We build gantry loaders and press feeders whose vertical axes must stay put when the power fails. We need an AC servo motor with a holding brake and an absolute encoder, to suit amplifiers, cables and machine seats that we already have.

1. Volume is 3,000 a year. Aim for a works cost of 1,100 euros or less.
2. Rating: 7 kW at 2000 rpm, 33.4 N m continuous and 100 N m peak, in air up to 40 °C. The amplifier is of the 200 V class and gives 26 A continuous, 83 A peak.
3. Seat: 176 mm square flange, pilot 114.3 mm across and 3 mm high, four M12 screws on a 200 mm circle, put in from the motor's side. Our couplings clamp on a plain 35 mm shaft, 75 mm long.
4. The shaft end carries 2058 N radially at its tip and 980 N along the axis. With the radial load at the tip, the bearings must last 10,000 h at 2000 rpm.
5. With power off, the brake holds 40 N m. It releases on 24 V, also when the supply is 10% low.
6. Position is absolute within a turn, in 22 bits. Turns are counted on the amplifier's 3.6 V battery. The encoder must come off and go back without resetting its angle.
7. IP67, except where the shaft comes out.
8. Our cables fit a 32-17 four-pin power receptacle, and two small receptacles with 24 mm square flanges, of two and ten pins. All face the same way.
9. The motor reaches at most 300 mm behind the mounting face and 165 mm above its axis, receptacles included. At the sides and below, the body stays within the flange's square.
10. Mass is 38 kg at most, with points for standard lifting eyes.
11. It will be made by an electric motor works that has no staff for winding by hand. Tooling must be paid back within 9,000 motors.

The designer's answer:

**Torque inside 300 mm**

Rated power and torque agree: 33.4 N m × 209 rad/s is 7.0 kW. The seat fixes the diameter at about 176 mm, so length is what I can spend. It has to hold the active part, two bearings, a brake and an encoder.

I take a stator bore of 120 mm and a stack 100 mm long. The shear in the air gap is then 33.4 / (2π × 0.06² × 0.1), or about 15 kPa, which is reasonable for a closed motor without a fan. A 100 mm bore would make a lighter rotor, but torque goes with bore squared times length, so the stack would grow to 144 mm. My layout ends 268 mm behind the face. The extra 44 mm would take it to 312 mm, and that fails.

**Winding without hands**

A distributed winding runs smoothly, but its overlapping coils have to be inserted and dressed. Twelve coils, each round one tooth and facing ten poles, can be wound by machine. A closed stack is still awkward: the slot mouth is 3.5 mm, which leaves a nozzle 1 mm on each side of a 1.5 mm wire. So the yoke is lanced behind eleven slots up to a thin hinge, and cut through behind the twelfth. The stack opens into a row, is wound, closes again and is welded along one seam.

Each tooth has 30 turns. Pairs of coils stand in series and two pairs in parallel, so a wire carries 13 A, or 7.4 A/mm². A coil has about 8.2 m of wire, 0.11 ohm warm, so copper loss is 12 × 13² × 0.11, or about 220 W. I estimate 33.6 N m at 26 A and 103 N m at 83 A when warm. Both margins are thin and need a test.

Copper strip rings in a moulded carrier collect the coil ends. Their forks stand above the carrier's walls, where joining tongs can reach.

The rotor carries 40 neodymium magnets on a stamped core, under a glass-fibre band. It measures 107 + 2 × 5.7 = 118.4 mm, which leaves a gap of 0.8 mm. Twelve teeth and ten poles cog every 6 degrees, so the rear half of the core is turned over to shift its magnets by 3 degrees.

**A frame that grips and cools**

A cast frame would need another large die. An extrusion in 6063-T6 has the same section all along, gets its fins for nothing and is then sawn, bored, tapped and painted. It is shrunk over the stator with 0.25 mm. At 200 °C its bore grows by 165 × 23e-6 × 180 = 0.68 mm, so the stack drops in.

Aluminium loses grip when hot. The loosest fit has 0.21 mm, and I estimate that 0.19 mm of it goes at the limit of class F. What is left would hold about 190 N m against the 100 N m peak. With frame and stack both at 155 °C, though, 165 × 11e-6 × 135 = 0.245 mm would go, and all grip with it. Their temperatures must be worked out before release, or the stack pinned. The tightest fit has 0.37 mm, which means 0.37 / 165 × 70,000 = 157 MPa on average, and by my estimate 168 MPa in the thinnest wall. That is barely under this alloy's proof stress of 170 MPa, so both diameters carry their own limits, and the estimate needs a full stress calculation.

Flange, rear bracket and brake housing have thick screw lobes between thinner walls. Pressure casting would trap pores there, so these three are gravity die-cast in A356. The thin bearing cover, power box and encoder castings are pressure die-cast in A380. Cast, extruded and stamped pieces suit both the cost aim and the payback; housings cut from solid would need little tooling but far more machine time.

**The load at the shaft's tip**

The bearings are centred 25 and 158 mm behind the face. A load of 2058 N at the tip, 104 mm ahead of the front one, puts 2058 × 237 / 133 = 3670 N on it. A 6208, with a rating of about 32.5 kN, would last 5,800 h. A 6308, at about 42 kN, lasts some 12,500 h and still fits inside the cover's screws. The rear 6206 carries 1610 N and lasts over 16,000 h.

The front bearing is clamped and fixes the shaft lengthwise. The rear one slides against a wave washer, since aluminium housings grow more than the steel shaft. The C45 shaft has its highest nominal stress at the 34.4 mm relief at the root of the coupling's seat: 2058 N × 75 mm gives 39 MPa in bending, and 100 N m adds 12.5 MPa in shear. In the front circlip's groove, 37 MPa times a notch factor of 3.5 is 130 MPa; C45 endures some 220 MPa.

**Holding a vertical axis**

A brake ahead of the rotor would mean dismantling the motor to reach it. Mine stands behind the rear bearing and comes off with four screws. Twelve springs of 130 N press a disc with linings on both faces. At a mean radius of 55 mm and a friction of 0.4 that holds 2 × 0.4 × 1560 × 0.055 = 69 N m, and over 44 N m is left at 0.26. One lining would give 34 N m. Doubling the springs to make up for it would ask 3120 N of the coil, which I estimate to pull 2700 N when hot at 21.6 V. Three spacers, faced to suit the measured parts, set the gap of 0.25 mm.

**An encoder that finds its angle again**

A code disc straight on the motor shaft saves two bearings. But the disc sits 219 mm behind the fixed bearing, and with a rise of 60 K the housings outgrow the shaft by 219 × 11e-6 × 60 = 0.14 mm, which would shift the disc against its sensor. So the encoder has two small bearings of its own and a sliding-cross coupling with 0.4 mm free on each side. A wide and a narrow lug let the coupling go together one way only, and a dowel clocks the body. The dowel's 0.1 mm of play and the spigot's 0.08 mm, at 40 mm radius, allow 0.26 degrees between them. The disc has 1024 lines, and interpolating each by 4096 gives 22 bits. A small magnet in the end of the encoder's shaft lets the board count turns on the battery.

**Receptacles, leads and water**

The power receptacle is 57 mm square and the bracket only 30 mm long, so a box on the bracket carries it forward over the frame. The leads lie in loops inside, so that the receptacle can be lifted for soldering. Brake and encoder leads have keyed plugs. O-rings seal six spigots and the three brake screws, and flat gaskets seal the box and receptacles. The encoder cover's O-ring is squeezed less, so that the cover comes off by hand.

**Putting it together**

The wound stator goes into the hot frame. Rotor, front bearing and flange follow as one unit, then the bracket with the leads drawn up through its bush. The brake slides over its hub with 24 V on the coil, so that the disc is free to find the spline. The encoder follows, and its angle to the magnets is stored in it. The power box, its receptacle and the labels come last. For service, four M3 screws free the cover and four M4 the encoder.

**Check against the brief**

- Cost: not costed. The extruded frame, die castings and machine winding serve it, and also the payback of the tools, but both sums must be done before release.
- Torque and heat: to be tested, once the temperature rise in 40 °C air is worked out.
- Seat: met. An 18 mm M12 head clears the raised frame seat by 2.6 mm. Of the shaft end's 75 mm, the last 2 mm are a grinding relief, where a coupling finds no grip; whether 73 mm is enough must be asked of the buyer. Pilot and shaft end need their own gauges.
- Shaft loads and life: met, about 12,500 h at the front bearing under the radial load. With the full axial load outward as well, and the wave washer's 120 N, 0.56 × 3670 + 1.8 × 1100 = 4.0 kN gives only some 9,400 h. If the buyer's 10,000 h covers that case, the front bearing needs a rating of 43 kN.
- Brake: holding torque met by calculation, 69 N m against 40; worn linings and hot release are to be tested.
- Encoder: it refits at one angle only, within 0.26 degrees. The motor runs on without a reset, but the machine's zero can shift by that much, and the count of turns is lost if the battery is unplugged meanwhile. This stays open until the buyer says what shift is allowed; dowel and spigot may need closer fits. Resolution and the turn counter are to be tested. I expect the board to reach 100 °C, so its chips, which this program doesn't draw, need grades for 105 °C.
- IP67: to be tested.
- Receptacles: the types are met and all face up. The pin order must be checked against the cables.
- Size: met, 268 of 300 mm behind the face and 149 of 165 mm above the axis. Below, the frame reaches 87.5 mm, and at the sides the labels 87.7 mm, inside the flange's 88 if the extrusion is at most 0.6 mm too wide.
- Mass: met at the design figure of 33 kg, against 38. Two M8 holes take lifting eyes.

Two limits remain. At 83 mV per rpm the motor reaches 200 V near 2,400 rpm unloaded and 2,250 rpm at rated load, so anything faster depends on field weakening in the amplifier. Up to what speed it gives 100 N m is still to be worked out. The front cover has room for a larger oil seal, but its well is left as cast and must be bored first.

design.py (build123d, millimetres) builds the pieces and their assembly, and ends with product, the parts list, where each made piece names the folder of its shop programs. Its other words: bodies: what moves as one, the first standing still; joins: how the copies of a body hold; joints: a tree, each at 0 in the pose drawn; after: joints that move first; stops: copies that meet at the end of a range; springs: their two ends; cables: drawn only; order: each copy with the way it comes from, and how far; show: about six seconds of the product at work; stands: false if it is held, hung or bolted down; mounted: what a wall, door or bench holds; carries: the load of its use; yearly: how many are made in a year; spec: the ratings, loads, sizes and flows of such a product; drives: what moves each axis; tolerances: datums, sizes and fits that matter, by piece. Part 1 of 3:

FILE: design.py
"""AC servo motor with holding brake and absolute encoder: 7 kW, 33.4 N m, 2000 rpm, 176 flange.

Pieces are built about the motor's axis: Z runs from the shaft end to the encoder, Y is up.
A station is a distance behind the mounting face. Half sections are lists of (radius, z).
"""
import math

from build123d import *


# Stations
FRAME_Z = 19
BRACKET_Z = 150
HOUSING_Z = 180
REAR_Z = 222.5
BASE_Z = 229.5
CAP_Z = 238
END_Z = 268

# Castings and fits
STOCK, POURED_STOCK, PAD_STOCK = 0.6, 1.2, 1.7  # on machined faces of pressure castings, of gravity castings, and of their drafted pads
DRAFT = 1
CORE_DRAFT = 2
SHUT_DRAFT = 3  # of a pocket that is open at the side, where the halves of the die slide shut on each other
EDGE_BREAK = 0.4  # on cut edges that a hand meets
PLAY, BOND = 0.08, 0.04  # on the diameter of a spigot, and of a bonded seat
TIGHT = 0.03  # on the diameter of a pressed seat
SHRINK = 0.25  # of the frame on the stator, which it takes in at 200 C
SEAT_GROWTH = 0.16  # by which the shrunk-in stator widens the frame's rear seat; the bracket's spigot is turned to suit
LEAD_IN, SEAL_LEAD_IN = 0.5, (0.7, 1.2)  # the second, radial and axial, is wide enough to take in an O-ring
CORD = 2  # O-rings
GROOVE_W, GROOVE_DEEP = 2.65, 1.5  # squeezes the cord by a quarter
SPIGOT_D, SPIGOT_L = 165, 5.5  # between flange, frame, bracket and brake housing
SPIGOT_ROOM = SPIGOT_L + 0.3
SPIGOT_LANDS, RUN_OUT = (0.6, SPIGOT_L - 1), 0.04  # on both sides of the O-ring's groove, and how true they run
TAP_DRILL = {2.5: 2.05, 3: 2.5, 4: 3.3, 5: 4.2, 8: 6.8}
PITCH = {2.5: 0.45, 3: 0.5, 4: 0.7, 5: 0.8, 8: 1.25}
CLEAR = {2.5: 2.9, 3: 3.4, 4: 4.5, 5: 5.5, 8: 9}
DRILL_POINT = 140
SPRING_WASHER = {3: (5.6, 1), 4: (7, 1.2), 5: (8.8, 1.6), 8: (12.7, 2)}  # DIN 7980: outside, thickness
FLAT_WASHER = (8.4, 16, 1.6)  # ISO 7089 M8

# Outline of frame, bracket and brake housing
HALF, SHOULDER = 87.5, 56
SCALLOP_R, EDGE_R, SHOULDER_EDGE_R = 16, 2, 1.5
TIE_R = 92  # circle of the M8 housing screws
TIE_ANGLES = (30, 120, 210, 300)
BRACKET_ANGLES = (147.5, 327.5)
LOBE_CORE_D = 11  # cores in the lobes that carry no screw

# Front flange: 176 square servo flange, pilot 114.3 +0/-0.025, four M12 on 200
FLANGE_SIDE, FLANGE_DIAGONAL, FLANGE_T, FLANGE_BLEND = 176, 230, 18, 6
PILOT_D, PILOT_H = 114.3, 3
MOUNT_PCD, MOUNT_D = 200, 13.5
NOTCH_W, NOTCH_DEEP, NOTCH_HEADINGS = 19, 11, (0, 90, 180, 270)
RECESS_D, RECESS_Z = 108.4, 7  # its depth sets the floors under the cover's screws
FLANGE_WEB, FLANGE_RIBS, RIB_T = 13, 8, 4

# Bearings (bore, outside, width) and their stations
FRONT_BEARING, FRONT_BEARING_Z = (40, 90, 23), 13.5  # the largest that fits inside the screws of the cover
REAR_BEARING, REAR_BEARING_Z = (30, 62, 16), 150
SMALL_BEARING, SHIM = (10, 19, 5), (10.1, 16, 0.3)  # the shim parts the inner rings, so that the outer ones can be preloaded
FRONT_JOURNAL, REAR_JOURNAL, SMALL_JOURNAL = FRONT_BEARING[0] + 0.01, REAR_BEARING[0] + 0.01, SMALL_BEARING[0] + 0.005  # k5, ground
FRONT_SEAT_D = FRONT_BEARING[1] - TIGHT  # N7: the front bearing is pressed in, and the cover clamps its outer ring
REAR_SEAT_D = REAR_BEARING[1] + 0.02  # H7: the rear bearing slides, and a greased O-ring keeps it from creeping round
CREEP_CORD, CREEP_GROOVE_W, CREEP_GROOVE_DEEP = 1.5, 2, 1.3
FRONT_SHOULDER_Z, FRONT_SHOULDER_D = FRONT_BEARING_Z + FRONT_BEARING[2], 80
BOSS_D, BOSS_END_Z = 102, FRONT_SHOULDER_Z + 2.5
WAVE_OD, WAVE_ID, WAVE_T, WAVE_HIGH, WAVE_FREE = 61.6, 52.3, 0.7, 2.8, 4.5

# Bearing cover
COVER_D, COVER_PCD, COVER_SEAT = 107.6, 98, 5
COVER_NIP = 0.3  # left under its rim, so that the screws draw its spigot against the bearing at any tolerance
POCKET_R, POCKET_ANGLE, POCKET_DEEP, POCKET_RIB = (33.5, 51), 32, 4.5, 3
WELL_D, WELL_DEEP = 60, 8.5  # room for the optional 40 x 60 x 8 oil seal
SEAL, SEAL_Z, LIP_D = (40, 47, 4), 7, 43

# Frame
FRAME_L = BRACKET_Z - FRAME_Z
BARREL_R, CORNER_R, EXTRUDED_BORE = 86, 88, 162
FIN_GAP, FIN_PITCH, FIN_FIRST, FIN_COUNT = 5, 8, 12.5, 4  # on top; the same underneath
CHANNEL_W, CHANNEL_Y = 10, 35
TIE_HOLE_DEEP, TIE_TAP_DEEP = 25, 20.5
LIFT_X, LIFT_FROM_END, LIFT_SINK_D = 78, 36, 9.5  # M8 eye bolts to DIN 580 or JIS B 1168: collar 20, shank up to 15
LIFT_HOLE_DEEP, LIFT_TAP_DEEP = 17.5, 15.5  # through into the channel

# Stator: 12 teeth, 30 turns of 1.5 mm wire on each; 83 mV per rpm, and when warm 33.6 N m at 26 A and 103 at 83 A
STATOR_D, STATOR_BORE = SPIGOT_D, 120
STACK_Z, SHEET, SHEETS = 42.5, 0.5, 200
STACK_L = SHEET * SHEETS  # +-0.5, measured under pressure and met by the count of sheets; the bracket's spigot stands 2 further on
TEETH, TOOTH_W, TOOTH_FROM, TOOTH_TO = 12, 15, 62, 73
SLOT_MOUTH, SHOE_R = 3.5, 61.3
# The yoke is lanced behind each slot, up to a thin hinge at its rim, and right through behind the last. The stack is opened out
# into a straight row of teeth, wound by machine, closed again and welded in the groove of that seam.
HINGE_R, HINGE_HOLE, SEAM_GROOVE, LANCE_TO, LANCE_W = 81.2, 1.2, 3, 81.3, 0.02
PEG_R, PEG_HOLE = 76.2, 3
LINER_T, FLAP_OVER = 0.25, 6
SADDLE_H, CHEEK_H, CHEEK_T, WIRE_WAY = 3, 15, 1.4, (2.8, 4)
COIL_FROM, COIL_TO, WIRE_D = 62.5, 72.7, 1.5
CHEEK_R = (COIL_FROM - 0.05 - CHEEK_T / 2, COIL_TO + 0.05 + CHEEK_T / 2)
TOOTH_ANGLES = [(k + 1) * 360 / TEETH for k in range(TEETH)]
SLOT_ANGLES = [angle + 180 / TEETH for angle in TOOTH_ANGLES]
# Coils 1-2, 3-4 and so on are pairs in series, all wound alike: the first coil clockwise, the second the other way.
COIL_ENDS = "UNNVWNNUVNNW"  # the ring that each coil ends on, which sets the phases 120 degrees apart

# Bus rings of copper strip stand on edge in the carrier. Their forks rise above its walls, where tongs reach every joint
CARRIER_Z, CARRIER_R = STACK_Z + STACK_L + CHEEK_H, (60, 75.4)
CARRIER_FLOOR, CARRIER_H, CARRIER_KEYS, TRACK_W, TRACK_STOP = 1.6, 5.5, 3, 1.8, 1.5
BUS_R = {"N": 62.2, "U": 65.8, "V": 69.4, "W": 73}
BUS_Z, BUS_T, BUS_H = CARRIER_Z + CARRIER_FLOOR, 1.5, 3
FORK_FLOOR, PRONG_W = CARRIER_H - CARRIER_FLOOR + 0.2, 1.6
COIL_FORK, LEAD_FORK = (1.7, 2.5), (3.2, 3.5)  # width and depth of the slot
POWER_LEAD_D, LEAD_X = 3.5, {"U": -11.5, "V": -5, "W": 1.5}

# Rotor: 10 poles of four magnets each on a laminated core, whose rear half is turned over to stagger them
POLES, ROWS, STAGGER = 10, 4, 3
CORE_D, CORE_SHEET = 107, 1
CORE_SHEETS = round(STACK_L / CORE_SHEET)
MAGNET_T, MAGNET_EDGE, MAGNET_ARC, BAND_T = 5.3, 3.2, 33, 0.4  # thick enough at the edges for 83 A at 140 C
POLE_RIB_W, POLE_RIB_H = 2.6, 0.8  # between the magnets
RING_OD, RING_T = 117, 2.5  # at both ends of the core, drilled for balance
CORE_FROM, CORE_TO, CORE_BORE = STACK_Z - RING_T, STACK_Z + STACK_L + RING_T, 45
CORE_JOURNAL = CORE_BORE + 0.07
CORE_KEY_W, CORE_KEY_H, KEYWAY_W, KEYWAY_DEEP = 4.9, 2.5, 5, 3

# Shaft: end 35 +0.010/0 by 75
SHAFT_D, SHAFT_OUT, SHAFT_STEP_Z = 35, 79, -4
COLLAR_D, REAR_COLLAR_D = 50, 37
HUB_Z, HUB_L, HUB_BORE = 175, 22, 28
TAIL_D, TAIL_Z, TAIL_END_Z = 14, 201, 211.5
TAIL_JOURNAL = TAIL_D + TIGHT
RELIEF_W, NARROW_RELIEF_W, RELIEF_DEEP = 2, 0.9, 0.3
CENTRE_D, CENTRE_PILOT, CENTRE_DEEP = 5.3, 2.5, 6
KEY_W, KEY_H, KEY_L, KEY_CHAMFER, KEY_IN_SHAFT, KEY_IN_HUB = 8, 7, 20, 0.3, 4, 3.3  # DIN 6885 A
KEY_Z = HUB_Z + HUB_L / 2
# DIN 471 by shaft: thickness, groove diameter, groove width, lug, ring width, plier hole
CIRCLIP = {40: (1.75, 37.5, 1.85, 6, 4.4, 2.5), 30: (1.5, 28.6, 1.6, 5, 3.5, 2), 28: (1.5, 26.6, 1.6, 4.7, 3.2, 2)}
CIRCLIP_GROOVE_Z = {40: FRONT_BEARING_Z - CIRCLIP[40][2], 30: REAR_BEARING_Z + REAR_BEARING[2], 28: HUB_Z + HUB_L}

# Rear bracket
BRACKET_L = HOUSING_Z - BRACKET_Z
BRACKET_WALL = (20, 24)
BRACKET_HOLE_D, BRACKET_RIBS, BRACKET_RIB_R = 44, 6, 50
SHIELD_SIZE = (102, 151, 0.5)  # insulates the wall behind the bus rings
PAD_Y, PAD_W = 88, 86
WINDOW_X, WINDOW_Z, WINDOW_SIZE, WINDOW_R = LEAD_X["V"], 13, (21, 13), 3.5  # for the phase leads
BUSH_WALL, BUSH_L, BUSH_RIM, BUSH_SQUEEZE = 1.5, 10, 1, 0.3  # lines the window
EARTH_X, EARTH_Z = 12, 16

# Power box and its receptacle: MIL-DTL-5015 shell 32, thread 2-18 UNS
BOX_Z, BOX_SIDE, BOX_H, BOX_FLOOR, BOX_ROOM = 147.5, 59.5, 35.5, 4, 51
FOOT_X, FOOT_W, FOOT_H = 37, 84, 7.5
FOOT_SCREW_Z = (156, 175)
FOOT_Y, FOOT_L = BOX_Z - sum(FOOT_SCREW_Z) / 2 + 1, 30
HATCH_Y, HATCH_SIZE, HATCH_R = -15.5, (34, 17), 3.5
BOX_CORE_D, BOX_CORE_AT, BOX_CORE_DEEP = 6, 47.5, 22
GASKET_SIZE, GASKET_T, GASKET_GAP, GASKET_FACE_W = (42, 26), 1, 0.8, 60
SHELL_SIDE, SHELL_T, SHELL_HOLES, SHELL_D, SHELL_H, SHELL_PITCH = 57, 3.2, 44.5, 50.8, 24.7, 25.4 / 18
POWER_PIN_D, POWER_PIN_AT, POWER_CUP_L = 5.7, 7.6, 12

# Small receptacles, 24 square
SMALL_SIDE, SMALL_T, SMALL_HOLES, SMALL_D, SMALL_H = 24, 1.6, 18, 17, 8.5
BAYONET_W, BAYONET_DEEP = 3.5, 0.8
SMALL_BACK_D, SMALL_BACK_L, SMALL_PORT_D = 12.5, 4, 13
SMALL_GASKET_T, SMALL_GASKET_GAP, SMALL_HOLE_DEEP, SMALL_TAP_DEEP = 0.5, 0.4, 5.6, 4.8

# Brake housing
HOUSING_L, HOUSING_WALL = REAR_Z - HOUSING_Z, 6
HEAD_SEAT_Z, HEAD_ROOM, HOUSING_EDGE_R = 31, 10, 1
BRACKET_HEAD_DEEP, BRACKET_HEAD_ROOM = 11, 7.8
BRAKE_PORT_X, BRAKE_PORT_Z, BRAKE_PAD_Y, BRAKE_PAD_L = 44, 21.5, 88.5, 26
BRAKE_PORT_D = 15  # the plug goes through it
PAD_STEP_Y = HALF + 0.1
BRAKE_PCD, BRAKE_ANGLES = 140, (30, 150, 270)
SCREW_SEAL_D, SCREW_SEAL_CORD, SCREW_SEAL_DEEP = 12, 1.5, 1.15  # an O-ring round each brake screw, inside the wall

# Brake: 12 springs of 130 N on two linings with a friction of 0.4 hold 69 N m, and 44 down to a friction of 0.26. The coil, 660 turns
# of 0.53 mm and 16.8 ohms, pulls 2700 N when hot at 21.6 V, and still lifts the springs across a gap worn to 0.47
YOKE_D, YOKE_BORE, YOKE_T = 154, 34, 22
YOKE_PLAY, YOKE_PILOT_L, HUB_ROOM_D, HUB_ROOM_DEEP = 0.15, 10, 60, 5.5
YOKE_Z = REAR_Z - HOUSING_WALL - YOKE_T
WINDING_R, WINDING_DEEP = (42, 62), 14
BRAKE_SOCKET_AT, BRAKE_SOCKET_SIZE, BRAKE_SOCKET_WALL, BRAKE_PLUG_H = (41, 56), (4.8, 6, 6.5), 0.7, 8  # sunk in the rim, under the port
SOCKET_POCKET_D, LEAD_HOLE_D, LEAD_HOLE_DEEP, LEAD_HOLE_Z = 8, 3.5, 12, HOUSING_Z + BRAKE_PORT_Z - YOKE_Z
AIR_GAP, ARMATURE_T, PLATE_T, PLATE_D, PLATE_BORE = 0.25, 7.8, 4.8, 155, 60
ARMATURE_D = YOKE_D - 1
DISC_D, DISC_T, LINING_ID, LINING_T = 128, 2.8, 92, 1.5
ARMATURE_Z = YOKE_Z - AIR_GAP - ARMATURE_T
DISC_Z = ARMATURE_Z - LINING_T - DISC_T
PLATE_Z = DISC_Z - LINING_T - PLATE_T
SPACER_D, SPACER_L, SPACER_ANGLES = 10, YOKE_Z - PLATE_Z - PLATE_T, (90, 210, 330)
SPACER_NOTCH = SPACER_D + 0.3
SPRINGS, SPRING_R, SPRING_POCKET_D, SPRING_POCKET_DEEP = 12, 69, 10, 17
SPRING_D, SPRING_WIRE, SPRING_COILS, SPRING_FREE = 9.5, 1.5, 6, 25
SPRING_L = SPRING_POCKET_DEEP + AIR_GAP
MODULE, SPLINES, BACKLASH = 2, 26, 0.2
SPLINE_LEAD_IN = 6  # reaches inside the teeth of a disc that hangs 2 mm off centre
SINK_D = 11.4  # for ISO 10642 M5

# Encoder
ENC_SIDE, ENC_DIAGONAL, ENC_SCREW_R = 82, 102, 46
BASE_ANGLES, CAP_ANGLES = (37, 127, 217, 307), (53, 143, 233, 323)
BASE_T, BASE_WEB = CAP_Z - BASE_Z, 3.5
CAP_GROOVE_DEEP = 1.65  # a lighter squeeze, greased, so that the cover comes off by hand
BASE_SPIGOT_D, CAP_SPIGOT_D, ENC_SPIGOT_L = 60, 70 + 2 * CAP_GROOVE_DEEP, 5.5
DOWEL_D, DOWEL_L, DOWEL_OUT, DOWEL_R, DOWEL_ANGLE = 3, 10, 4, 40, 45  # clocks the encoder on the brake housing
BASE_SHOULDER_D, BASE_HUB_FROM = 16.5, -3
POST_R, POST_ANGLES, POST_Z = 30.5, (30, 150, 270), 18
CAP_L, CAP_FLANGE_T, CAP_D, CAP_END_T, CAP_EDGE_R = END_Z - CAP_Z, 8, 78.6, 2.7, 3
ENC_PORT_Z, ENC_PORT_DEEP, ENC_PAD_Y, ENC_PAD_W = 17.5, 9, 42, 26
PAD_BLEND_R, CUP_BLEND_R = 3, 0.7

# Sliding-cross coupling. Hub and encoder shaft each have a wide and a narrow notch, so that it goes together one way only.
# Each lug of the slider bears on the straight flank of its notch, pressed there with 9 N by a lip on the other side
COUPLING_D, COUPLING_Z, SLIDER_T, SLIDER_GAP = 26, 212.5, 3, 0.4
JAW_WIDTHS, JAW_DEEP, RAMP_DEEP, RAMP_ANGLE = (6, 4), 6.5, 4.5, 30
LUG_FROM, LIP_T, LIP_SLIT, LIP_PRELOAD = 8, 0.85, 1.2, 0.1

SPINDLE_FROM = COUPLING_Z + SLIDER_T + 2 * SLIDER_GAP - BASE_Z
SPINDLE_HEAD_TO, SPINDLE_NECK_D, SPINDLE_TO = -4, 12.5, 16.5
COUNTER_D, COUNTER_T = 4, 2  # the magnet by which the board counts turns on its battery
CODE_D, CODE_BORE, CODE_T, CODE_Z, CODE_HUB_D = 39, 13, 1, 14.5, 22
# The glass disc lies on a dry land, clear of its hub's spigot; round the land, a bed of elastic adhesive lets the hub expand
CODE_SPIGOT_D, CODE_LAND_D, CODE_BED = CODE_BORE - 0.3, 15, 0.2
TRACK_R, LAMP_ANGLE, LAMP_D, LAMP_Z, LAMP_L = 17.5, 180, 8, 4, 9.6
BOARD_D, BOARD_FLAT, BOARD_T, BOARD_HOLE = 69, 28, 1.6, 2.7
LAMP_PAD_R, LAMP_PAD_ANGLE, LAMP_PAD_PITCH = 29, LAMP_ANGLE + 28, 3.6
SOCKET_Y, SOCKET_SIZE, SOCKET_PITCH = 13, (10.8, 4.1, 4.3), 1.25  # JST GH, six ways

LABEL_SIZE, LABEL_T, LABEL_Z, END_LABEL_SIZE = (28, 24), 0.2, 89, (21, 17)
BASE = (Align.CENTER, Align.CENTER, Align.MIN)


# ---------------------------------------------------------------- sketches that pieces share
def polar(radius, angle):
    return radius * math.cos(math.radians(angle)), radius * math.sin(math.radians(angle))


def on_circle(radius, angles):
    return [polar(radius, a) for a in angles]


def square(side):
    return [(x * side / 2, y * side / 2) for x, y in ((1, 1), (-1, 1), (-1, -1), (1, -1))]


def figure(points, plane=Plane.XY):
    """A polygon; a third number rounds that corner."""
    with BuildSketch(plane) as sketch:
        Polygon(*[p[:2] for p in points], align=None)
        for x, y, radius in (p for p in points if len(p) == 3):
            fillet(sketch.vertices().sort_by_distance((x, y, 0))[0], radius)
    return sketch.sketch


def half_section(points):
    return figure(points, Plane.XZ)


def outside_of(profile, radius):
    """What turning along a profile takes off, out to a radius."""
    first, last = profile[0], profile[-1]
    before = first[1] + math.copysign(2, first[1] - last[1])
    return half_section([(first[0], before), *profile, (radius, last[1]), (radius, before)])


def inside_of(profile):
    """What boring along a profile takes out, in to the axis."""
    first, last = profile[0], profile[-1]
    before = first[1] + math.copysign(2, first[1] - last[1])
    return half_section([(first[0], before), *profile, (0, last[1]), (0, before)])


def level(sketch, z, way=1):
    """The faces of a sketch at a height, looking along +Z or -Z."""
    return [(f if way * f.normal_at().Z > 0 else -f).moved(Pos(0, 0, z)) for f in sketch.faces()]


def discs(d, places):
    with BuildSketch() as sketch:
        with Locations(*places):
            Circle(d / 2)
    return sketch.sketch


def pad(size, radius, at=(0, 0)):
    with BuildSketch() as sketch:
        with Locations(at):
            RectangleRounded(*size, radius)
    return sketch.sketch


def spokes(count, start, end, width, first=0):
    with BuildSketch() as sketch:
        with PolarLocations((start + end) / 2, count, first):
            Rectangle(end - start, width)
    return sketch.sketch


def open_slots(width, radius, angles, headings):
    """Round-ended slots from points of a circle, each running out along its heading."""
    with BuildSketch() as sketch:
        for angle, heading in zip(angles, headings):
            with Locations(Location(polar(radius, angle), heading)):
                SlotCenterPoint((10, 0), (0, 0), width)
    return sketch.sketch


def clipped_square(side, diagonal, radius):
    with BuildSketch() as sketch:
        Rectangle(side, side)
        Circle(diagonal / 2, mode=Mode.INTERSECT)
        fillet(sketch.vertices(), radius)
    return sketch.sketch


def scalloped_outline():
    corner = [(HALF, SHOULDER, EDGE_R), (SHOULDER, SHOULDER, SCALLOP_R), (SHOULDER, HALF, EDGE_R)]
    turns = ((1, 0), (0, 1), (-1, 0), (0, -1))
    return figure([(c * x - s * y, s * x + c * y, r) for c, s in turns for x, y, r in corner])


def barrel_outline(grow=0.0):
    with BuildSketch() as sketch:
        Circle(CORNER_R + grow)
        Rectangle(2 * (HALF - 1), 2 * (HALF - 1), mode=Mode.INTERSECT)
        RectangleRounded(2 * (HALF + grow), 2 * (SHOULDER + grow), SHOULDER_EDGE_R)
        RectangleRounded(2 * (SHOULDER + grow), 2 * (HALF + grow), SHOULDER_EDGE_R)
    return sketch.sketch


def lobe_corners(angles, room):
    """Room for a screw head at the tip of a lobe, open to both of its sides."""
    with BuildSketch() as sketch:
        for x, y in on_circle(TIE_R, angles):
            with Locations((x + math.copysign(14 - room, x), y + math.copysign(14 - room, y))):
                RectangleRounded(28, 28, min(room, 8))
    return sketch.sketch


def point_length(d):
    return d / 2 / math.tan(math.radians(DRILL_POINT / 2))


def tapped(size, hole_deep, tap_deep):
    """A blind tapped hole, down from z = 0."""
    r = TAP_DRILL[size] / 2
    with BuildPart() as hole:
        revolve(half_section([(0, 0), (size / 2, 0), (size / 2, -tap_deep), (r, -tap_deep), (r, -hole_deep), (0, -hole_deep - point_length(2 * r))]), Axis.Z)
    return hole.part


def from_front(places, z):
    return [Location((x, y, z), (180, 0, 0)) for x, y in places]


def from_rear(places, z):
    return [Location((x, y, z)) for x, y in places]


def from_top(places, y):
    return [Location((x, y, z), (-90, 0, 0)) for x, z in places]


def spigot_profile(d, root, way, length, start, end):
    """End face from one radius, spigot, and the seat at its root out to another."""
    r, tip = (d - PLAY) / 2, root + way * length
    return [(start, tip), (r - LEAD_IN, tip), (r, tip - way * LEAD_IN), (r, root), (end, root)]


def groove_z(root, way, length):
    """The middle of a spigot's O-ring groove."""
    return root + way * (length / 2 - 0.2)


def band(inside, outside, start, end):
    """The half section of a plain ring between two radii."""
    return half_section([(inside, start), (outside, start), (outside, end), (inside, end)])


def o_ring_groove(d, z, deep=GROOVE_DEEP):
    return band(d / 2 - deep, d / 2 + 1, z - GROOVE_W / 2, z + GROOVE_W / 2)


def mouth(d, z, way, lead_in=(LEAD_IN, LEAD_IN)):
    """The chamfered start of a bore that runs from z along way."""
    return [(d / 2 + lead_in[0], z), (d / 2, z + way * lead_in[1])]


def outline_at(part, z):
    """The outer rim of the machined face at a height."""
    return max(part.faces().filter_by(Plane.XY).filter_by_position(Axis.Z, z - 0.01, z + 0.01), key=lambda face: face.area).outer_wire()


# ---------------------------------------------------------------- front flange
FLANGE_FACE = spigot_profile(PILOT_D + PLAY, 0, -1, PILOT_H, RECESS_D / 2 - 2, FLANGE_DIAGONAL / 2 + 2)
FLANGE_BORE = [*mouth(RECESS_D, -PILOT_H, 1, (EDGE_BREAK, EDGE_BREAK)), (RECESS_D / 2, RECESS_Z), *mouth(FRONT_SEAT_D, RECESS_Z, 1, SEAL_LEAD_IN),
               (FRONT_SEAT_D / 2, FRONT_SHOULDER_Z), (FRONT_SHOULDER_D / 2, FRONT_SHOULDER_Z), (FRONT_SHOULDER_D / 2, BOSS_END_Z + 1)]
FLANGE_BACK = spigot_profile(SPIGOT_D, FRAME_Z, 1, SPIGOT_L, 76, FLANGE_DIAGONAL / 2 - 8)
FLANGE_GROOVE_Z = groove_z(FRAME_Z, 1, SPIGOT_L)
MOUNT_HOLES = on_circle(MOUNT_PCD / 2, (45, 135, 225, 315))
COVER_HOLES = on_circle(COVER_PCD / 2, (45, 135, 225, 315))
COVER_HOLE_DEEP, COVER_TAP_DEEP = 10, 8.5


def flange_casting():
    front, spigot_end, pilot_end = -POURED_STOCK, FRAME_Z + SPIGOT_L + POURED_STOCK, -PILOT_H - POURED_STOCK
    pilot, spigot, recess, seat = PILOT_D / 2 + POURED_STOCK, SPIGOT_D / 2 + POURED_STOCK, RECESS_D / 2 - POURED_STOCK, FRONT_BEARING[1] / 2 - POURED_STOCK
    boss, boss_end = BOSS_D / 2 + 0.5, BOSS_END_Z + POURED_STOCK
    with BuildPart() as casting:
        extrude(level(clipped_square(FLANGE_SIDE, FLANGE_DIAGONAL, FLANGE_BLEND), FLANGE_T, -1), FLANGE_T - front, taper=DRAFT)
        extrude(level(barrel_outline(0.4), FLANGE_T), FRAME_Z + POURED_STOCK - FLANGE_T, taper=5)  # seat of the frame
        revolve(half_section([(0, pilot_end), (pilot, pilot_end), (pilot + 0.2, 0), (spigot + 0.2, FRAME_Z), (spigot, spigot_end), (boss, spigot_end),
                              (BOSS_D / 2, boss_end), (0, boss_end)]), Axis.Z)
        # hollow back, ribs and screw bosses
        revolve(half_section([(78.6, spigot_end), (78, FLANGE_WEB, 2), (boss + 0.5, FLANGE_WEB, 2), (boss, spigot_end)]), Axis.Z, mode=Mode.SUBTRACT)
        extrude(level(spokes(FLANGE_RIBS, boss - 2, 80, RIB_T), FLANGE_WEB - 1), 7, taper=CORE_DRAFT)
        extrude(level(discs(12, COVER_HOLES), FLANGE_WEB - 1), 9.5, taper=CORE_DRAFT)
        revolve(half_section([(0, pilot_end), (recess, pilot_end), (recess - 0.3, RECESS_Z + front, 2), (seat, RECESS_Z + front),
                              (seat - 0.9, FRONT_SHOULDER_Z + front, 2), (0, FRONT_SHOULDER_Z + front)]), Axis.Z, mode=Mode.SUBTRACT)
        extrude(level(open_slots(NOTCH_W, TIE_R, TIE_ANGLES, NOTCH_HEADINGS), front), NOTCH_DEEP - front, taper=CORE_DRAFT, mode=Mode.SUBTRACT)
        extrude(level(discs(MOUNT_D - 2, MOUNT_HOLES), front), FLANGE_T - 3, taper=CORE_DRAFT, mode=Mode.SUBTRACT)
        extrude(level(discs(LOBE_CORE_D, on_circle(TIE_R, (60, 150, 240, 330))), FRAME_Z - front, -1), 14, taper=CORE_DRAFT, mode=Mode.SUBTRACT)
    return casting.part


def make_front_flange():
    with BuildPart() as flange:
        add(flange_casting())
        split(bisect_by=Plane.XY.offset(BOSS_END_Z), keep=Keep.BOTTOM)
        revolve(outside_of(FLANGE_FACE, 120), Axis.Z, mode=Mode.SUBTRACT)
        revolve(inside_of(FLANGE_BORE), Axis.Z, mode=Mode.SUBTRACT)
        revolve(outside_of(FLANGE_BACK, 120), Axis.Z, mode=Mode.SUBTRACT)
        revolve(o_ring_groove(SPIGOT_D, FLANGE_GROOVE_Z), Axis.Z, mode=Mode.SUBTRACT)
        chamfer(outline_at(flange.part, 0).edges(), EDGE_BREAK)
        with Locations(*from_front(MOUNT_HOLES, 0)):
            CounterSinkHole(MOUNT_D / 2, MOUNT_D / 2 + EDGE_BREAK, counter_sink_angle=90)
        with Locations(*on_circle(TIE_R, TIE_ANGLES)):
            Hole(CLEAR[8] / 2)
        with Locations(*from_front(COVER_HOLES, RECESS_Z)):
            add(tapped(4, COVER_HOLE_DEEP, COVER_TAP_DEEP), mode=Mode.SUBTRACT)
    return flange.part


# ---------------------------------------------------------------- bearing cover
COVER_RIM_Z = RECESS_Z - COVER_NIP
COVER_BACK = spigot_profile(FRONT_SEAT_D, COVER_RIM_Z, 1, FRONT_BEARING_Z - COVER_RIM_Z, FRONT_SHOULDER_D / 2 - 3, COVER_D / 2 + 2)
COVER_BORE = [*mouth(SEAL[1], SEAL_Z + SEAL[2], -1), (SEAL[1] / 2, SEAL_Z), (LIP_D / 2, SEAL_Z), (LIP_D / 2, WELL_DEEP - PILOT_H - 1)]
COVER_GROOVE_Z = groove_z(RECESS_Z, 1, FRONT_BEARING_Z - RECESS_Z)


def cover_pockets():
    with BuildSketch() as sketch:
        Circle(POCKET_R[1])
        Circle(POCKET_R[0], mode=Mode.SUBTRACT)
        for quarter in range(0, 360, 90):
            Polygon((0, 0), polar(70, quarter + POCKET_ANGLE), polar(70, quarter + 90 - POCKET_ANGLE), align=None, mode=Mode.SUBTRACT)
        for first in (0, POCKET_ANGLE, -POCKET_ANGLE):
            with PolarLocations(40, 4, first):
                Rectangle(30, POCKET_RIB, mode=Mode.SUBTRACT)
        fillet(sketch.vertices(), 2.5)
    return sketch.sketch


def cover_casting():
    front, back, floor = -PILOT_H, COVER_RIM_Z + STOCK, WELL_DEEP - PILOT_H
    rim, ring_end, hub_end = FRONT_BEARING[1] / 2 + STOCK, FRONT_BEARING_Z + STOCK, SEAL_Z + SEAL[2]
    with BuildPart() as casting:
        revolve(half_section([(0, floor), (WELL_D / 2 - 0.4, floor, 0.8), (WELL_D / 2, front, 0.8), (COVER_D / 2 - 0.3, front, 0.6), (COVER_D / 2, back),
                              (rim + 0.2, back, 0.8), (rim, ring_end), (FRONT_SHOULDER_D / 2 + 0.5, ring_end), (FRONT_SHOULDER_D / 2, floor - 1, 1),
                              (32.4, floor - 1, 1), (32.1, floor + 3, 1), (27.5, floor + 3, 1), (27.2, hub_end),
                              (SEAL[1] / 2 - STOCK, hub_end), (SEAL[1] / 2 - STOCK - 0.2, floor + 3, 0.8), (0, floor + 3)]), Axis.Z)
        extrude(level(cover_pockets(), front), POCKET_DEEP, taper=14, mode=Mode.SUBTRACT)
        fillet(casting.edges().filter_by_position(Axis.Z, front + POCKET_DEEP - 0.01, front + POCKET_DEEP + 0.01).filter_by(Plane.XY), 0.9)
        rims = casting.edges().filter_by_position(Axis.Z, front - 0.01, front + 0.01)
        fillet([rim for rim in rims if POCKET_R[0] - 0.5 < math.hypot((rim @ 0.5).X, (rim @ 0.5).Y) < POCKET_R[1] + 0.5], 0.8)
        extrude(level(open_slots(13, COVER_PCD / 2, (45, 135, 225, 315), (45, 135, 225, 315)), front), COVER_SEAT, taper=10, mode=Mode.SUBTRACT)
    return casting.part


def make_bearing_cover():
    with BuildPart() as cover:
        add(cover_casting())
        revolve(outside_of(COVER_BACK, 60), Axis.Z, mode=Mode.SUBTRACT)
        revolve(inside_of(COVER_BORE), Axis.Z, mode=Mode.SUBTRACT)
        revolve(o_ring_groove(FRONT_BEARING[1], COVER_GROOVE_Z), Axis.Z, mode=Mode.SUBTRACT)
        with Locations(*COVER_HOLES):
            Hole(CLEAR[4] / 2)
    return cover.part


# ---------------------------------------------------------------- frame
STACK_STOP = STACK_Z - FRAME_Z
FRAME_REAR_BORE = [*mouth(STATOR_D, FRAME_L, -1, SEAL_LEAD_IN), (STATOR_D / 2, STACK_STOP), (EXTRUDED_BORE / 2 - 1, STACK_STOP)]
FRAME_FRONT_BORE = [*mouth(SPIGOT_D, 0, 1, SEAL_LEAD_IN), (SPIGOT_D / 2, SPIGOT_ROOM), (EXTRUDED_BORE / 2 - 1, SPIGOT_ROOM)]
LIFT_HOLES = [(-LIFT_X, LIFT_FROM_END), (LIFT_X, FRAME_L - LIFT_FROM_END)]


def frame_profile():
    with BuildSketch() as grooves:
        with Locations(*[(side * (FIN_FIRST + k * FIN_PITCH), 0) for side in (1, -1) for k in range(FIN_COUNT)]):
            Rectangle(FIN_GAP, 2 * HALF + 2)
        with Locations((0, CHANNEL_Y), (0, -CHANNEL_Y)):
            Rectangle(2 * HALF + 2, CHANNEL_W)
        Circle(BARREL_R, mode=Mode.SUBTRACT)
    with BuildSketch() as profile:
        add(barrel_outline())
        add(grooves.sketch, mode=Mode.SUBTRACT)
        fillet([v for v in profile.vertices() if min(abs(v.X), abs(v.Y)) < CHANNEL_Y + CHANNEL_W], 0.5)
        Circle(EXTRUDED_BORE / 2, mode=Mode.SUBTRACT)
    return profile.sketch


def make_frame():
    with BuildPart() as frame:
        extrude(frame_profile(), FRAME_L)
        revolve(inside_of(FRAME_REAR_BORE), Axis.Z, mode=Mode.SUBTRACT)
        revolve(inside_of(FRAME_FRONT_BORE), Axis.Z, mode=Mode.SUBTRACT)
        with Locations(*from_front(on_circle(TIE_R, TIE_ANGLES), 0), *from_rear(on_circle(TIE_R, TIE_ANGLES + BRACKET_ANGLES), FRAME_L)):
            add(tapped(8, TIE_HOLE_DEEP, TIE_TAP_DEEP), mode=Mode.SUBTRACT)
        with Locations(*from_top(LIFT_HOLES, SHOULDER)):
            add(tapped(8, LIFT_HOLE_DEEP, LIFT_TAP_DEEP), mode=Mode.SUBTRACT)
            Cone(0, LIFT_SINK_D / 2, LIFT_SINK_D / 2, align=(Align.CENTER, Align.CENTER, Align.MAX), mode=Mode.SUBTRACT)
    return frame.part


# ---------------------------------------------------------------- rear bracket
WAVE_SEAT = REAR_BEARING_Z + REAR_BEARING[2] + WAVE_HIGH - BRACKET_Z
BRACKET_FRONT = spigot_profile(SPIGOT_D + SEAT_GROWTH, 0, -1, SPIGOT_L, 76, 107)
BRACKET_BORE = [*mouth(REAR_SEAT_D, 0, 1), (REAR_SEAT_D / 2, WAVE_SEAT), (BRACKET_HOLE_D / 2, WAVE_SEAT), (BRACKET_HOLE_D / 2, BRACKET_WALL[1] + 1)]
BRACKET_BACK = [(107, BRACKET_L), *mouth(SPIGOT_D, BRACKET_L, -1, SEAL_LEAD_IN), (SPIGOT_D / 2, BRACKET_L - SPIGOT_ROOM), (79, BRACKET_L - SPIGOT_ROOM)]
BRACKET_GROOVE_Z, CREEP_GROOVE_Z = groove_z(0, -1, SPIGOT_L), REAR_BEARING[2] / 2
CREEP_GROOVE = (REAR_SEAT_D / 2, REAR_SEAT_D / 2 + CREEP_GROOVE_DEEP, CREEP_GROOVE_Z - CREEP_GROOVE_W / 2, CREEP_GROOVE_Z + CREEP_GROOVE_W / 2)
FOOT_HOLES = [(side * FOOT_X, z - BRACKET_Z) for side in (1, -1) for z in FOOT_SCREW_Z]
FOOT_HOLE_DEEP, FOOT_TAP_DEEP, EARTH_HOLE_DEEP, EARTH_TAP_DEEP = 9.8, 8.4, 8.3, 7.1


def bracket_casting():
    front, rear, spigot_end = -POURED_STOCK, BRACKET_L + POURED_STOCK, -SPIGOT_L - POURED_STOCK
    spigot, socket, seat = SPIGOT_D / 2 + POURED_STOCK, SPIGOT_D / 2 - POURED_STOCK, REAR_BEARING[1] / 2 - POURED_STOCK
    with BuildPart() as casting:
        extrude(level(scalloped_outline(), front), rear - front, taper=DRAFT)
        extrude(level(pad((PAD_W, 10), 1, (0, PAD_Y + PAD_STOCK - 5)), front), rear - front, taper=DRAFT)  # seat of the power box
        revolve(half_section([(0, spigot_end), (spigot, spigot_end), (spigot + 0.2, front), (0, front)]), Axis.Z)
        # room for the coil ends, round the bearing boss
        revolve(half_section([(0, spigot_end), (78.6, spigot_end), (77.8, BRACKET_WALL[0], 2), (37, BRACKET_WALL[0], 2), (36.3, 0), (seat, 0),
                              (seat - 0.7, WAVE_SEAT + front, 2), (0, WAVE_SEAT + front)]), Axis.Z, mode=Mode.SUBTRACT)
        extrude(level(spokes(BRACKET_RIBS, 35, BRACKET_RIB_R, RIB_T), BRACKET_WALL[0], -1), 12, taper=CORE_DRAFT)
        revolve(half_section([(0, rear), (socket, rear), (socket - 0.3, BRACKET_WALL[1], 2), (0, BRACKET_WALL[1])]), Axis.Z, mode=Mode.SUBTRACT)
        extrude(level(discs(LOBE_CORE_D, on_circle(TIE_R, (60, 240))), rear, -1), BRACKET_L - 4, taper=CORE_DRAFT, mode=Mode.SUBTRACT)
    return casting.part


def make_rear_bracket():
    with BuildPart() as bracket:
        add(bracket_casting())
        revolve(outside_of(BRACKET_FRONT, 110), Axis.Z, mode=Mode.SUBTRACT)
        revolve(o_ring_groove(SPIGOT_D, BRACKET_GROOVE_Z), Axis.Z, mode=Mode.SUBTRACT)
        revolve(inside_of(BRACKET_BORE), Axis.Z, mode=Mode.SUBTRACT)
        revolve(band(*CREEP_GROOVE), Axis.Z, mode=Mode.SUBTRACT)
        revolve(inside_of(BRACKET_BACK), Axis.Z, mode=Mode.SUBTRACT)
        with Locations(*on_circle(TIE_R, TIE_ANGLES + BRACKET_ANGLES)):
            Hole(CLEAR[8] / 2)
        with Locations(*from_top([(0, BRACKET_L / 2)], PAD_Y)):
            Box(PAD_W + 2, BRACKET_L + 2, 2, align=BASE, mode=Mode.SUBTRACT)
        for z in (0, BRACKET_L):
            chamfer(outline_at(bracket.part, z).edges(), EDGE_BREAK)
        with BuildSketch(*from_top([(WINDOW_X, WINDOW_Z)], PAD_Y)):
            RectangleRounded(*WINDOW_SIZE, WINDOW_R)
        extrude(amount=-12, mode=Mode.SUBTRACT)
        with Locations(*from_top(FOOT_HOLES, PAD_Y)):
            add(tapped(5, FOOT_HOLE_DEEP, FOOT_TAP_DEEP), mode=Mode.SUBTRACT)
        with Locations(*from_top([(EARTH_X, EARTH_Z)], PAD_Y)):
            add(tapped(4, EARTH_HOLE_DEEP, EARTH_TAP_DEEP), mode=Mode.SUBTRACT)
    return bracket.part


def make_insulating_ring():
    return tube(*SHIELD_SIZE)


# ---------------------------------------------------------------- brake housing
YOKE_SEAT, BOSS_Z = HOUSING_L - HOUSING_WALL, BASE_Z - HOUSING_Z
YOKE_MOUTH_Z = YOKE_SEAT - 4.5
HOUSING_FRONT = spigot_profile(SPIGOT_D, 0, -1, SPIGOT_L, 77, 107)
HOUSING_BORE = [*mouth(YOKE_D, YOKE_MOUTH_Z, 1), (YOKE_D / 2, YOKE_SEAT), *mouth(BASE_SPIGOT_D, YOKE_SEAT, 1), (BASE_SPIGOT_D / 2, BOSS_Z + 0.3)]
HOUSING_BACK = [(ENC_DIAGONAL / 2 + 2, BOSS_Z), *mouth(BASE_SPIGOT_D, BOSS_Z, -1, SEAL_LEAD_IN), (BASE_SPIGOT_D / 2 - SEAL_LEAD_IN[0] / 2, BOSS_Z - 1.5 * SEAL_LEAD_IN[1])]
BRAKE_PORT_HOLES = [(BRAKE_PORT_X + x, BRAKE_PORT_Z + z) for x, z in square(SMALL_HOLES)]
BRAKE_PORT_DEEP, BASE_HOLE_DEEP, BASE_TAP_DEEP = 30, 9.5, 7.6
DOWEL_AT, DOWEL_HOLE_DEEP = polar(DOWEL_R, DOWEL_ANGLE), DOWEL_L - DOWEL_OUT + 1.5


def bracket_head_pockets():
    with BuildPart() as pockets:
        extrude(level(lobe_corners(BRACKET_ANGLES, BRACKET_HEAD_ROOM), -POURED_STOCK), BRACKET_HEAD_DEEP + POURED_STOCK, taper=SHUT_DRAFT)
    return pockets.part

def housing_casting():
    front, spigot_end, floor = -POURED_STOCK, -SPIGOT_L - POURED_STOCK, YOKE_SEAT - POURED_STOCK
    spigot, seat, bore = SPIGOT_D / 2 + POURED_STOCK, YOKE_D / 2 - POURED_STOCK, BASE_SPIGOT_D / 2 - POURED_STOCK
    with BuildPart() as casting:
        extrude(level(scalloped_outline(), front), HOUSING_L - front, taper=DRAFT)
        extrude(level(lobe_corners(TIE_ANGLES, HEAD_ROOM), HOUSING_L, -1), HOUSING_L - HEAD_SEAT_Z, taper=CORE_DRAFT, mode=Mode.SUBTRACT)
        fillet(casting.faces().sort_by(Axis.Z)[-1].edges(), HOUSING_EDGE_R)
        extrude(level(pad((SMALL_SIDE + 1, 8), 0.9, (SHOULDER - (SMALL_SIDE + 1) / 2, BRAKE_PAD_Y + PAD_STOCK - 4)), front), BRAKE_PORT_Z + BRAKE_PAD_L / 2 - front, taper=DRAFT)
        extrude(level(clipped_square(ENC_SIDE + 0.4, ENC_DIAGONAL + 0.4, 2), HOUSING_L), BOSS_Z + POURED_STOCK - HOUSING_L, taper=1.5)
        revolve(half_section([(0, spigot_end), (spigot, spigot_end), (spigot + 0.2, front), (0, front)]), Axis.Z)
        # room for the brake and the coupling
        revolve(half_section([(0, spigot_end), (79, spigot_end), (78, YOKE_MOUTH_Z), (seat, YOKE_MOUTH_Z), (seat - 0.15, floor, 2), (bore, floor),
                              (bore - 0.4, BOSS_Z - 3, 2), (0, BOSS_Z - 3)]), Axis.Z, mode=Mode.SUBTRACT)
        add(bracket_head_pockets(), mode=Mode.SUBTRACT)
        extrude(level(discs(LOBE_CORE_D, [polar(TIE_R, 240)]), front), HOUSING_L - 4, taper=CORE_DRAFT, mode=Mode.SUBTRACT)
        extrude(level(discs(LOBE_CORE_D - 2, on_circle(TIE_R, [a + 1.5 for a in BRACKET_ANGLES])), front), HOUSING_L - 4, taper=CORE_DRAFT, mode=Mode.SUBTRACT)
    return casting.part


def make_brake_housing():
    with BuildPart() as housing:
        add(housing_casting())
        revolve(outside_of(HOUSING_FRONT, 110), Axis.Z, mode=Mode.SUBTRACT)
        revolve(o_ring_groove(SPIGOT_D, BRACKET_GROOVE_Z), Axis.Z, mode=Mode.SUBTRACT)
        revolve(inside_of(HOUSING_BORE), Axis.Z, mode=Mode.SUBTRACT)
        revolve(inside_of(HOUSING_BACK), Axis.Z, mode=Mode.SUBTRACT)
        with Locations(*on_circle(TIE_R, TIE_ANGLES)):
            Hole(CLEAR[8] / 2)
        with Locations(*from_rear(on_circle(BRAKE_PCD / 2, BRAKE_ANGLES), HOUSING_L)):
            Hole(CLEAR[8] / 2, HOUSING_WALL + 1)
        with Locations(*from_rear(on_circle(BRAKE_PCD / 2, BRAKE_ANGLES), YOKE_SEAT)):
            Cylinder(SCREW_SEAL_D / 2, SCREW_SEAL_DEEP, align=BASE, mode=Mode.SUBTRACT)
        with Locations(*from_rear(on_circle(ENC_SCREW_R, BASE_ANGLES), BOSS_Z)):
            add(tapped(4, BASE_HOLE_DEEP, BASE_TAP_DEEP), mode=Mode.SUBTRACT)
        with Locations((*DOWEL_AT, BOSS_Z)):
            Hole((DOWEL_D - TIGHT) / 2, DOWEL_HOLE_DEEP)
        with Locations(*from_top([(BRAKE_PORT_X, BRAKE_PORT_Z)], BRAKE_PAD_Y)):
            Box(SMALL_SIDE + 4, BRAKE_PAD_L + 2, 2, align=BASE, mode=Mode.SUBTRACT)
            Hole(BRAKE_PORT_D / 2, BRAKE_PORT_DEEP)
        with Locations(*from_top([(BRAKE_PORT_X, BRAKE_PORT_Z - BRAKE_PAD_L / 2 - 5)], PAD_STEP_Y)):
            Box(SMALL_SIDE + 4, 10, 4, align=BASE, mode=Mode.SUBTRACT)
        with Locations(*from_top(BRAKE_PORT_HOLES, BRAKE_PAD_Y)):
            add(tapped(2.5, SMALL_HOLE_DEEP, SMALL_TAP_DEEP), mode=Mode.SUBTRACT)
    return housing.part


# ---------------------------------------------------------------- power box, with Z up and Y toward the shaft end
BOX_HOLES = [(side * FOOT_X, BOX_Z - z) for side in (1, -1) for z in FOOT_SCREW_Z]
SHELL_HOLE_DEEP, SHELL_TAP_DEEP = 10.5, 8.2


def box_casting():
    a, b = BOX_ROOM / 2, SHELL_HOLES / 2 - 4.2
    corner = [(a, b, 2.5), (b, b, 4), (b, a, 2.5)]
    room = figure([(c * x - s * y, s * x + c * y, r) for c, s in ((1, 0), (0, 1), (-1, 0), (0, -1)) for x, y, r in corner])
    with BuildPart() as casting:
        extrude(level(pad((BOX_SIDE, BOX_SIDE), 1.8), -STOCK), BOX_H + 2 * STOCK, taper=1.3)
        for side in (1, -1):
            extrude(level(pad((16, FOOT_L), 2, (side * (FOOT_W / 2 - 8), FOOT_Y)), -STOCK), FOOT_H + STOCK, taper=CORE_DRAFT)
            extrude(level(pad((14, 8), 1, (side * (FOOT_W / 2 - 7.4), FOOT_Y - 1)), FOOT_H), 1.5, taper=10)
        extrude(level(room, BOX_H + STOCK, -1), BOX_H + STOCK - BOX_FLOOR, taper=1.5, mode=Mode.SUBTRACT)
        fillet(casting.edges().filter_by_position(Axis.Z, BOX_FLOOR - 0.01, BOX_FLOOR + 0.01).filter_by(Plane.XY), 1)
        # cores in the corner posts
        extrude(level(discs(BOX_CORE_D, square(BOX_CORE_AT)), -STOCK), BOX_CORE_DEEP, taper=CORE_DRAFT, mode=Mode.SUBTRACT)
        extrude(level(discs(TAP_DRILL[4] - 0.3, square(SHELL_HOLES)), BOX_H + STOCK, -1), SHELL_TAP_DEEP, taper=CORE_DRAFT, mode=Mode.SUBTRACT)
    return casting.part


def make_power_box():
    with BuildPart() as box:
        add(box_casting())
        split(bisect_by=Plane.XY, keep=Keep.TOP)
        split(bisect_by=Plane.XY.offset(BOX_H), keep=Keep.BOTTOM)
        Box(GASKET_FACE_W, 2 * BOX_SIDE, GASKET_GAP, align=BASE, mode=Mode.SUBTRACT)  # the feet seat first and limit the gasket's squeeze
        extrude(pad(HATCH_SIZE, HATCH_R, (0, HATCH_Y)), BOX_FLOOR + 1, mode=Mode.SUBTRACT)
        with Locations(*BOX_HOLES):
            Hole(CLEAR[5] / 2)
        with Locations(*from_rear(square(SHELL_HOLES), BOX_H)):
            add(tapped(4, SHELL_HOLE_DEEP, SHELL_TAP_DEEP), mode=Mode.SUBTRACT)
    return box.part


def make_box_gasket():
    with BuildPart() as gasket:
        with BuildSketch():
            RectangleRounded(*GASKET_SIZE, HATCH_R)
            RectangleRounded(*HATCH_SIZE, HATCH_R, mode=Mode.SUBTRACT)
        extrude(amount=GASKET_T)
    return gasket.part


def make_lead_bush():
    grown = lambda by: pad([size + 2 * by for size in WINDOW_SIZE], WINDOW_R + by)
    with BuildPart() as bush:
        extrude(grown(BUSH_RIM), BUSH_WALL, taper=DRAFT)
        extrude(level(grown(BUSH_SQUEEZE / 2), 0, -1), BUSH_L, taper=DRAFT)
        extrude(level(grown(-BUSH_WALL), BUSH_WALL, -1), BUSH_WALL + BUSH_L, taper=0.5, mode=Mode.SUBTRACT)
    return bush.part


# ---------------------------------------------------------------- encoder
BASE_FRONT = spigot_profile(BASE_SPIGOT_D, 0, -1, ENC_SPIGOT_L, 24, ENC_DIAGONAL / 2 + 2)
BASE_BACK = [(25, POST_Z), (35, POST_Z), *spigot_profile(CAP_SPIGOT_D, BASE_T, 1, ENC_SPIGOT_L, 35, ENC_DIAGONAL / 2 + 2)]
BASE_HUB_TO = 2 * SMALL_BEARING[2] + 0.5
BASE_BORE = [*mouth(SMALL_BEARING[1] + BOND, BASE_HUB_TO, -1), ((SMALL_BEARING[1] + BOND) / 2, 0), (BASE_SHOULDER_D / 2, 0), (BASE_SHOULDER_D / 2, BASE_HUB_FROM - 1)]
BASE_GROOVE_Z, CAP_GROOVE_Z = groove_z(0, -1, ENC_SPIGOT_L), groove_z(BASE_T, 1, ENC_SPIGOT_L)
LAMP_AT, LAMP_BOSS_Z = polar(TRACK_R, LAMP_ANGLE), 7
POST_HOLE_DEEP, POST_TAP_DEEP, DOWEL_HOLE_D = 7, 5.5, DOWEL_D + 0.1


def base_casting():
    front, rear = -STOCK, BASE_T + STOCK
    front_end, rear_end = -ENC_SPIGOT_L - STOCK, BASE_T + ENC_SPIGOT_L
    with BuildPart() as casting:
        extrude(level(clipped_square(ENC_SIDE + 0.2, ENC_DIAGONAL + 0.2, 2), front), rear - front, taper=1.5)
        # spigots, bearing hub, posts for the board and boss for the lamp
        revolve(half_section([(0, BASE_HUB_FROM), (12.5, BASE_HUB_FROM), (12.8, front), (26, front), (26.3, front_end), (BASE_SPIGOT_D / 2 + STOCK, front_end),
                              (BASE_SPIGOT_D / 2 + STOCK + 0.2, front), (CAP_SPIGOT_D / 2 + STOCK + 0.2, rear - 1), (CAP_SPIGOT_D / 2 + STOCK, rear_end), (0, rear_end)]), Axis.Z)
        revolve(half_section([(0, rear_end), (32.7, rear_end), (32.3, BASE_WEB, 1.5), (13, BASE_WEB, 1.5), (12.7, BASE_HUB_TO), (SMALL_BEARING[1] / 2 - 0.4, BASE_HUB_TO),
                              (SMALL_BEARING[1] / 2 - 0.8, STOCK), (0, STOCK)]), Axis.Z, mode=Mode.SUBTRACT)
        extrude(level(discs(7.4, on_circle(POST_R, POST_ANGLES)), BASE_WEB), POST_Z + STOCK - BASE_WEB, taper=1.5)
        extrude(level(discs(LAMP_D + 4, [LAMP_AT]), BASE_WEB), LAMP_BOSS_Z - BASE_WEB, taper=3)
    return casting.part


def make_encoder_base():
    with BuildPart() as base:
        add(base_casting())
        revolve(outside_of(BASE_FRONT, 56), Axis.Z, mode=Mode.SUBTRACT)
        revolve(outside_of(BASE_BACK, 56), Axis.Z, mode=Mode.SUBTRACT)
        revolve(inside_of(BASE_BORE), Axis.Z, mode=Mode.SUBTRACT)
        revolve(o_ring_groove(BASE_SPIGOT_D, BASE_GROOVE_Z), Axis.Z, mode=Mode.SUBTRACT)
        revolve(o_ring_groove(CAP_SPIGOT_D, CAP_GROOVE_Z, CAP_GROOVE_DEEP), Axis.Z, mode=Mode.SUBTRACT)
        with Locations(*on_circle(ENC_SCREW_R, BASE_ANGLES)):
            Hole(CLEAR[4] / 2)
        with Locations(*on_circle(ENC_SCREW_R, CAP_ANGLES)):
            Hole(3 / 2)  # M3
        with Locations(DOWEL_AT):
            Hole(DOWEL_HOLE_D / 2)
        with Locations(*from_rear(on_circle(POST_R, POST_ANGLES), POST_Z)):
            add(tapped(2.5, POST_HOLE_DEEP, POST_TAP_DEEP), mode=Mode.SUBTRACT)
        with Locations((*LAMP_AT, LAMP_Z)):
            Cylinder(LAMP_D / 2, LAMP_BOSS_Z, align=BASE, mode=Mode.SUBTRACT)
    return base.part


CAP_BORE = [(ENC_DIAGONAL / 2 + 2, 0), *mouth(CAP_SPIGOT_D, 0, 1, SEAL_LEAD_IN), (CAP_SPIGOT_D / 2, ENC_SPIGOT_L + 0.5), (CAP_SPIGOT_D / 2 - 1.5, ENC_SPIGOT_L + 0.5)]
ENC_PORT_HOLES = [(x, ENC_PORT_Z + z) for x, z in square(SMALL_HOLES)]


def cap_casting():
    front, inside, pad_top = -STOCK, CAP_SPIGOT_D / 2 - STOCK, ENC_PAD_Y + 1
    with BuildSketch() as cup:  # blended into the pad of the receptacle, which is drawn tall and then cut down
        Circle(CAP_D / 2 + 0.1)
        Rectangle(ENC_PAD_W + 0.5, pad_top + 2 * CAP_EDGE_R, align=(Align.CENTER, Align.MIN))
        fillet([v for v in cup.vertices() if 0 < v.Y < ENC_PAD_Y and abs(v.X) < ENC_PAD_W], PAD_BLEND_R)
    with BuildPart() as casting:
        extrude(level(cup.sketch, front), CAP_L - front, taper=DRAFT)
        fillet(casting.faces().sort_by(Axis.Z)[-1].edges().sort_by(Axis.Y)[:-1], CAP_EDGE_R)
        split(bisect_by=Plane((0, pad_top, front), z_dir=(0, *polar(1, DRAFT))), keep=Keep.BOTTOM)
        with BuildPart():
            extrude(level(clipped_square(ENC_SIDE, ENC_DIAGONAL, 2), front), CAP_FLANGE_T - front, taper=1.5)
            fillet(faces().sort_by(Axis.Z)[-1].edges(), 0.6)
        seat = casting.faces().filter_by(Plane.XY).sort_by_distance((ENC_SCREW_R, ENC_SCREW_R, CAP_FLANGE_T))[0]
        fillet([edge for edge in seat.edges() if math.hypot((edge @ 0.5).X, (edge @ 0.5).Y) < CAP_D / 2 + 0.5], CUP_BLEND_R)
        revolve(half_section([(0, front), (inside, front), (inside - 0.7, CAP_L - CAP_END_T, 1.5), (0, CAP_L - CAP_END_T)]), Axis.Z, mode=Mode.SUBTRACT)
        extrude(level(open_slots(9.4, ENC_SCREW_R, BASE_ANGLES, BASE_ANGLES), CAP_FLANGE_T, -1), CAP_FLANGE_T - front, taper=CORE_DRAFT, mode=Mode.SUBTRACT)
    return casting.part


def make_encoder_cover():
    with BuildPart() as cap:
        add(cap_casting())
        revolve(inside_of(CAP_BORE), Axis.Z, mode=Mode.SUBTRACT)
        with Locations(*on_circle(ENC_SCREW_R, CAP_ANGLES)):
            Hole(CLEAR[3] / 2)
        with Locations(*from_top([(0, ENC_PORT_Z)], ENC_PAD_Y)):
            Box(ENC_PAD_W + 4, 2 * CAP_L, 2, align=BASE, mode=Mode.SUBTRACT)
            Hole(SMALL_PORT_D / 2, ENC_PORT_DEEP)
        with Locations(*from_top(ENC_PORT_HOLES, ENC_PAD_Y)):
            add(tapped(2.5, SMALL_HOLE_DEEP, SMALL_TAP_DEEP), mode=Mode.SUBTRACT)
    return cap.part


RAMP_W = RAMP_DEEP * math.tan(math.radians(RAMP_ANGLE))
JAW_LEAD_IN = (0.5, 0.5 / math.tan(math.radians(RAMP_ANGLE)))
# The slider's rear face is its front face turned over about a diagonal, and so is the encoder shaft's head to the hub.
TURNED_OVER = Rot(0, 0, 90) * Rot(180, 0, 0)


def notches():
    """Down from z = 0: the wide one on +X and the narrow one on -X. Their flanks on +Y are ramps that take in the slider's lips."""
    with BuildPart() as cut:
        for way, wide in zip((1, -1), JAW_WIDTHS):
            y = wide / 2
            section = [(-y - JAW_LEAD_IN[0], 0), (-y, -JAW_LEAD_IN[1]), (-y, -JAW_DEEP), (y, -JAW_DEEP), (y, -RAMP_DEEP), (y + RAMP_W, 0)]
            extrude(figure(section, Plane.YZ), COUPLING_D, dir=(way, 0, 0))
    return cut.part


COUPLING_L = COUPLING_Z - TAIL_Z
COUPLING_BORE = [*mouth(TAIL_D, 0, 1), (TAIL_D / 2, COUPLING_L)]


def make_coupling_hub():
    with BuildPart() as hub:
        Cylinder(COUPLING_D / 2, COUPLING_L, align=BASE)
        revolve(inside_of(COUPLING_BORE), Axis.Z, mode=Mode.SUBTRACT)
        with Locations((0, 0, COUPLING_L)):
            add(notches(), mode=Mode.SUBTRACT)
    return hub.part


SPINDLE = [(COUPLING_D / 2, SPINDLE_FROM), (COUPLING_D / 2, SPINDLE_HEAD_TO), (SPINDLE_NECK_D / 2, SPINDLE_HEAD_TO), (SPINDLE_NECK_D / 2, 0),
           (SMALL_JOURNAL / 2, 0), (SMALL_JOURNAL / 2, SPINDLE_TO - LEAD_IN), (SMALL_JOURNAL / 2 - LEAD_IN, SPINDLE_TO)]
SPINDLE_RELIEF_D, COUNTER_HOLE_D = SMALL_BEARING[0] - RELIEF_DEEP, COUNTER_D + 0.1
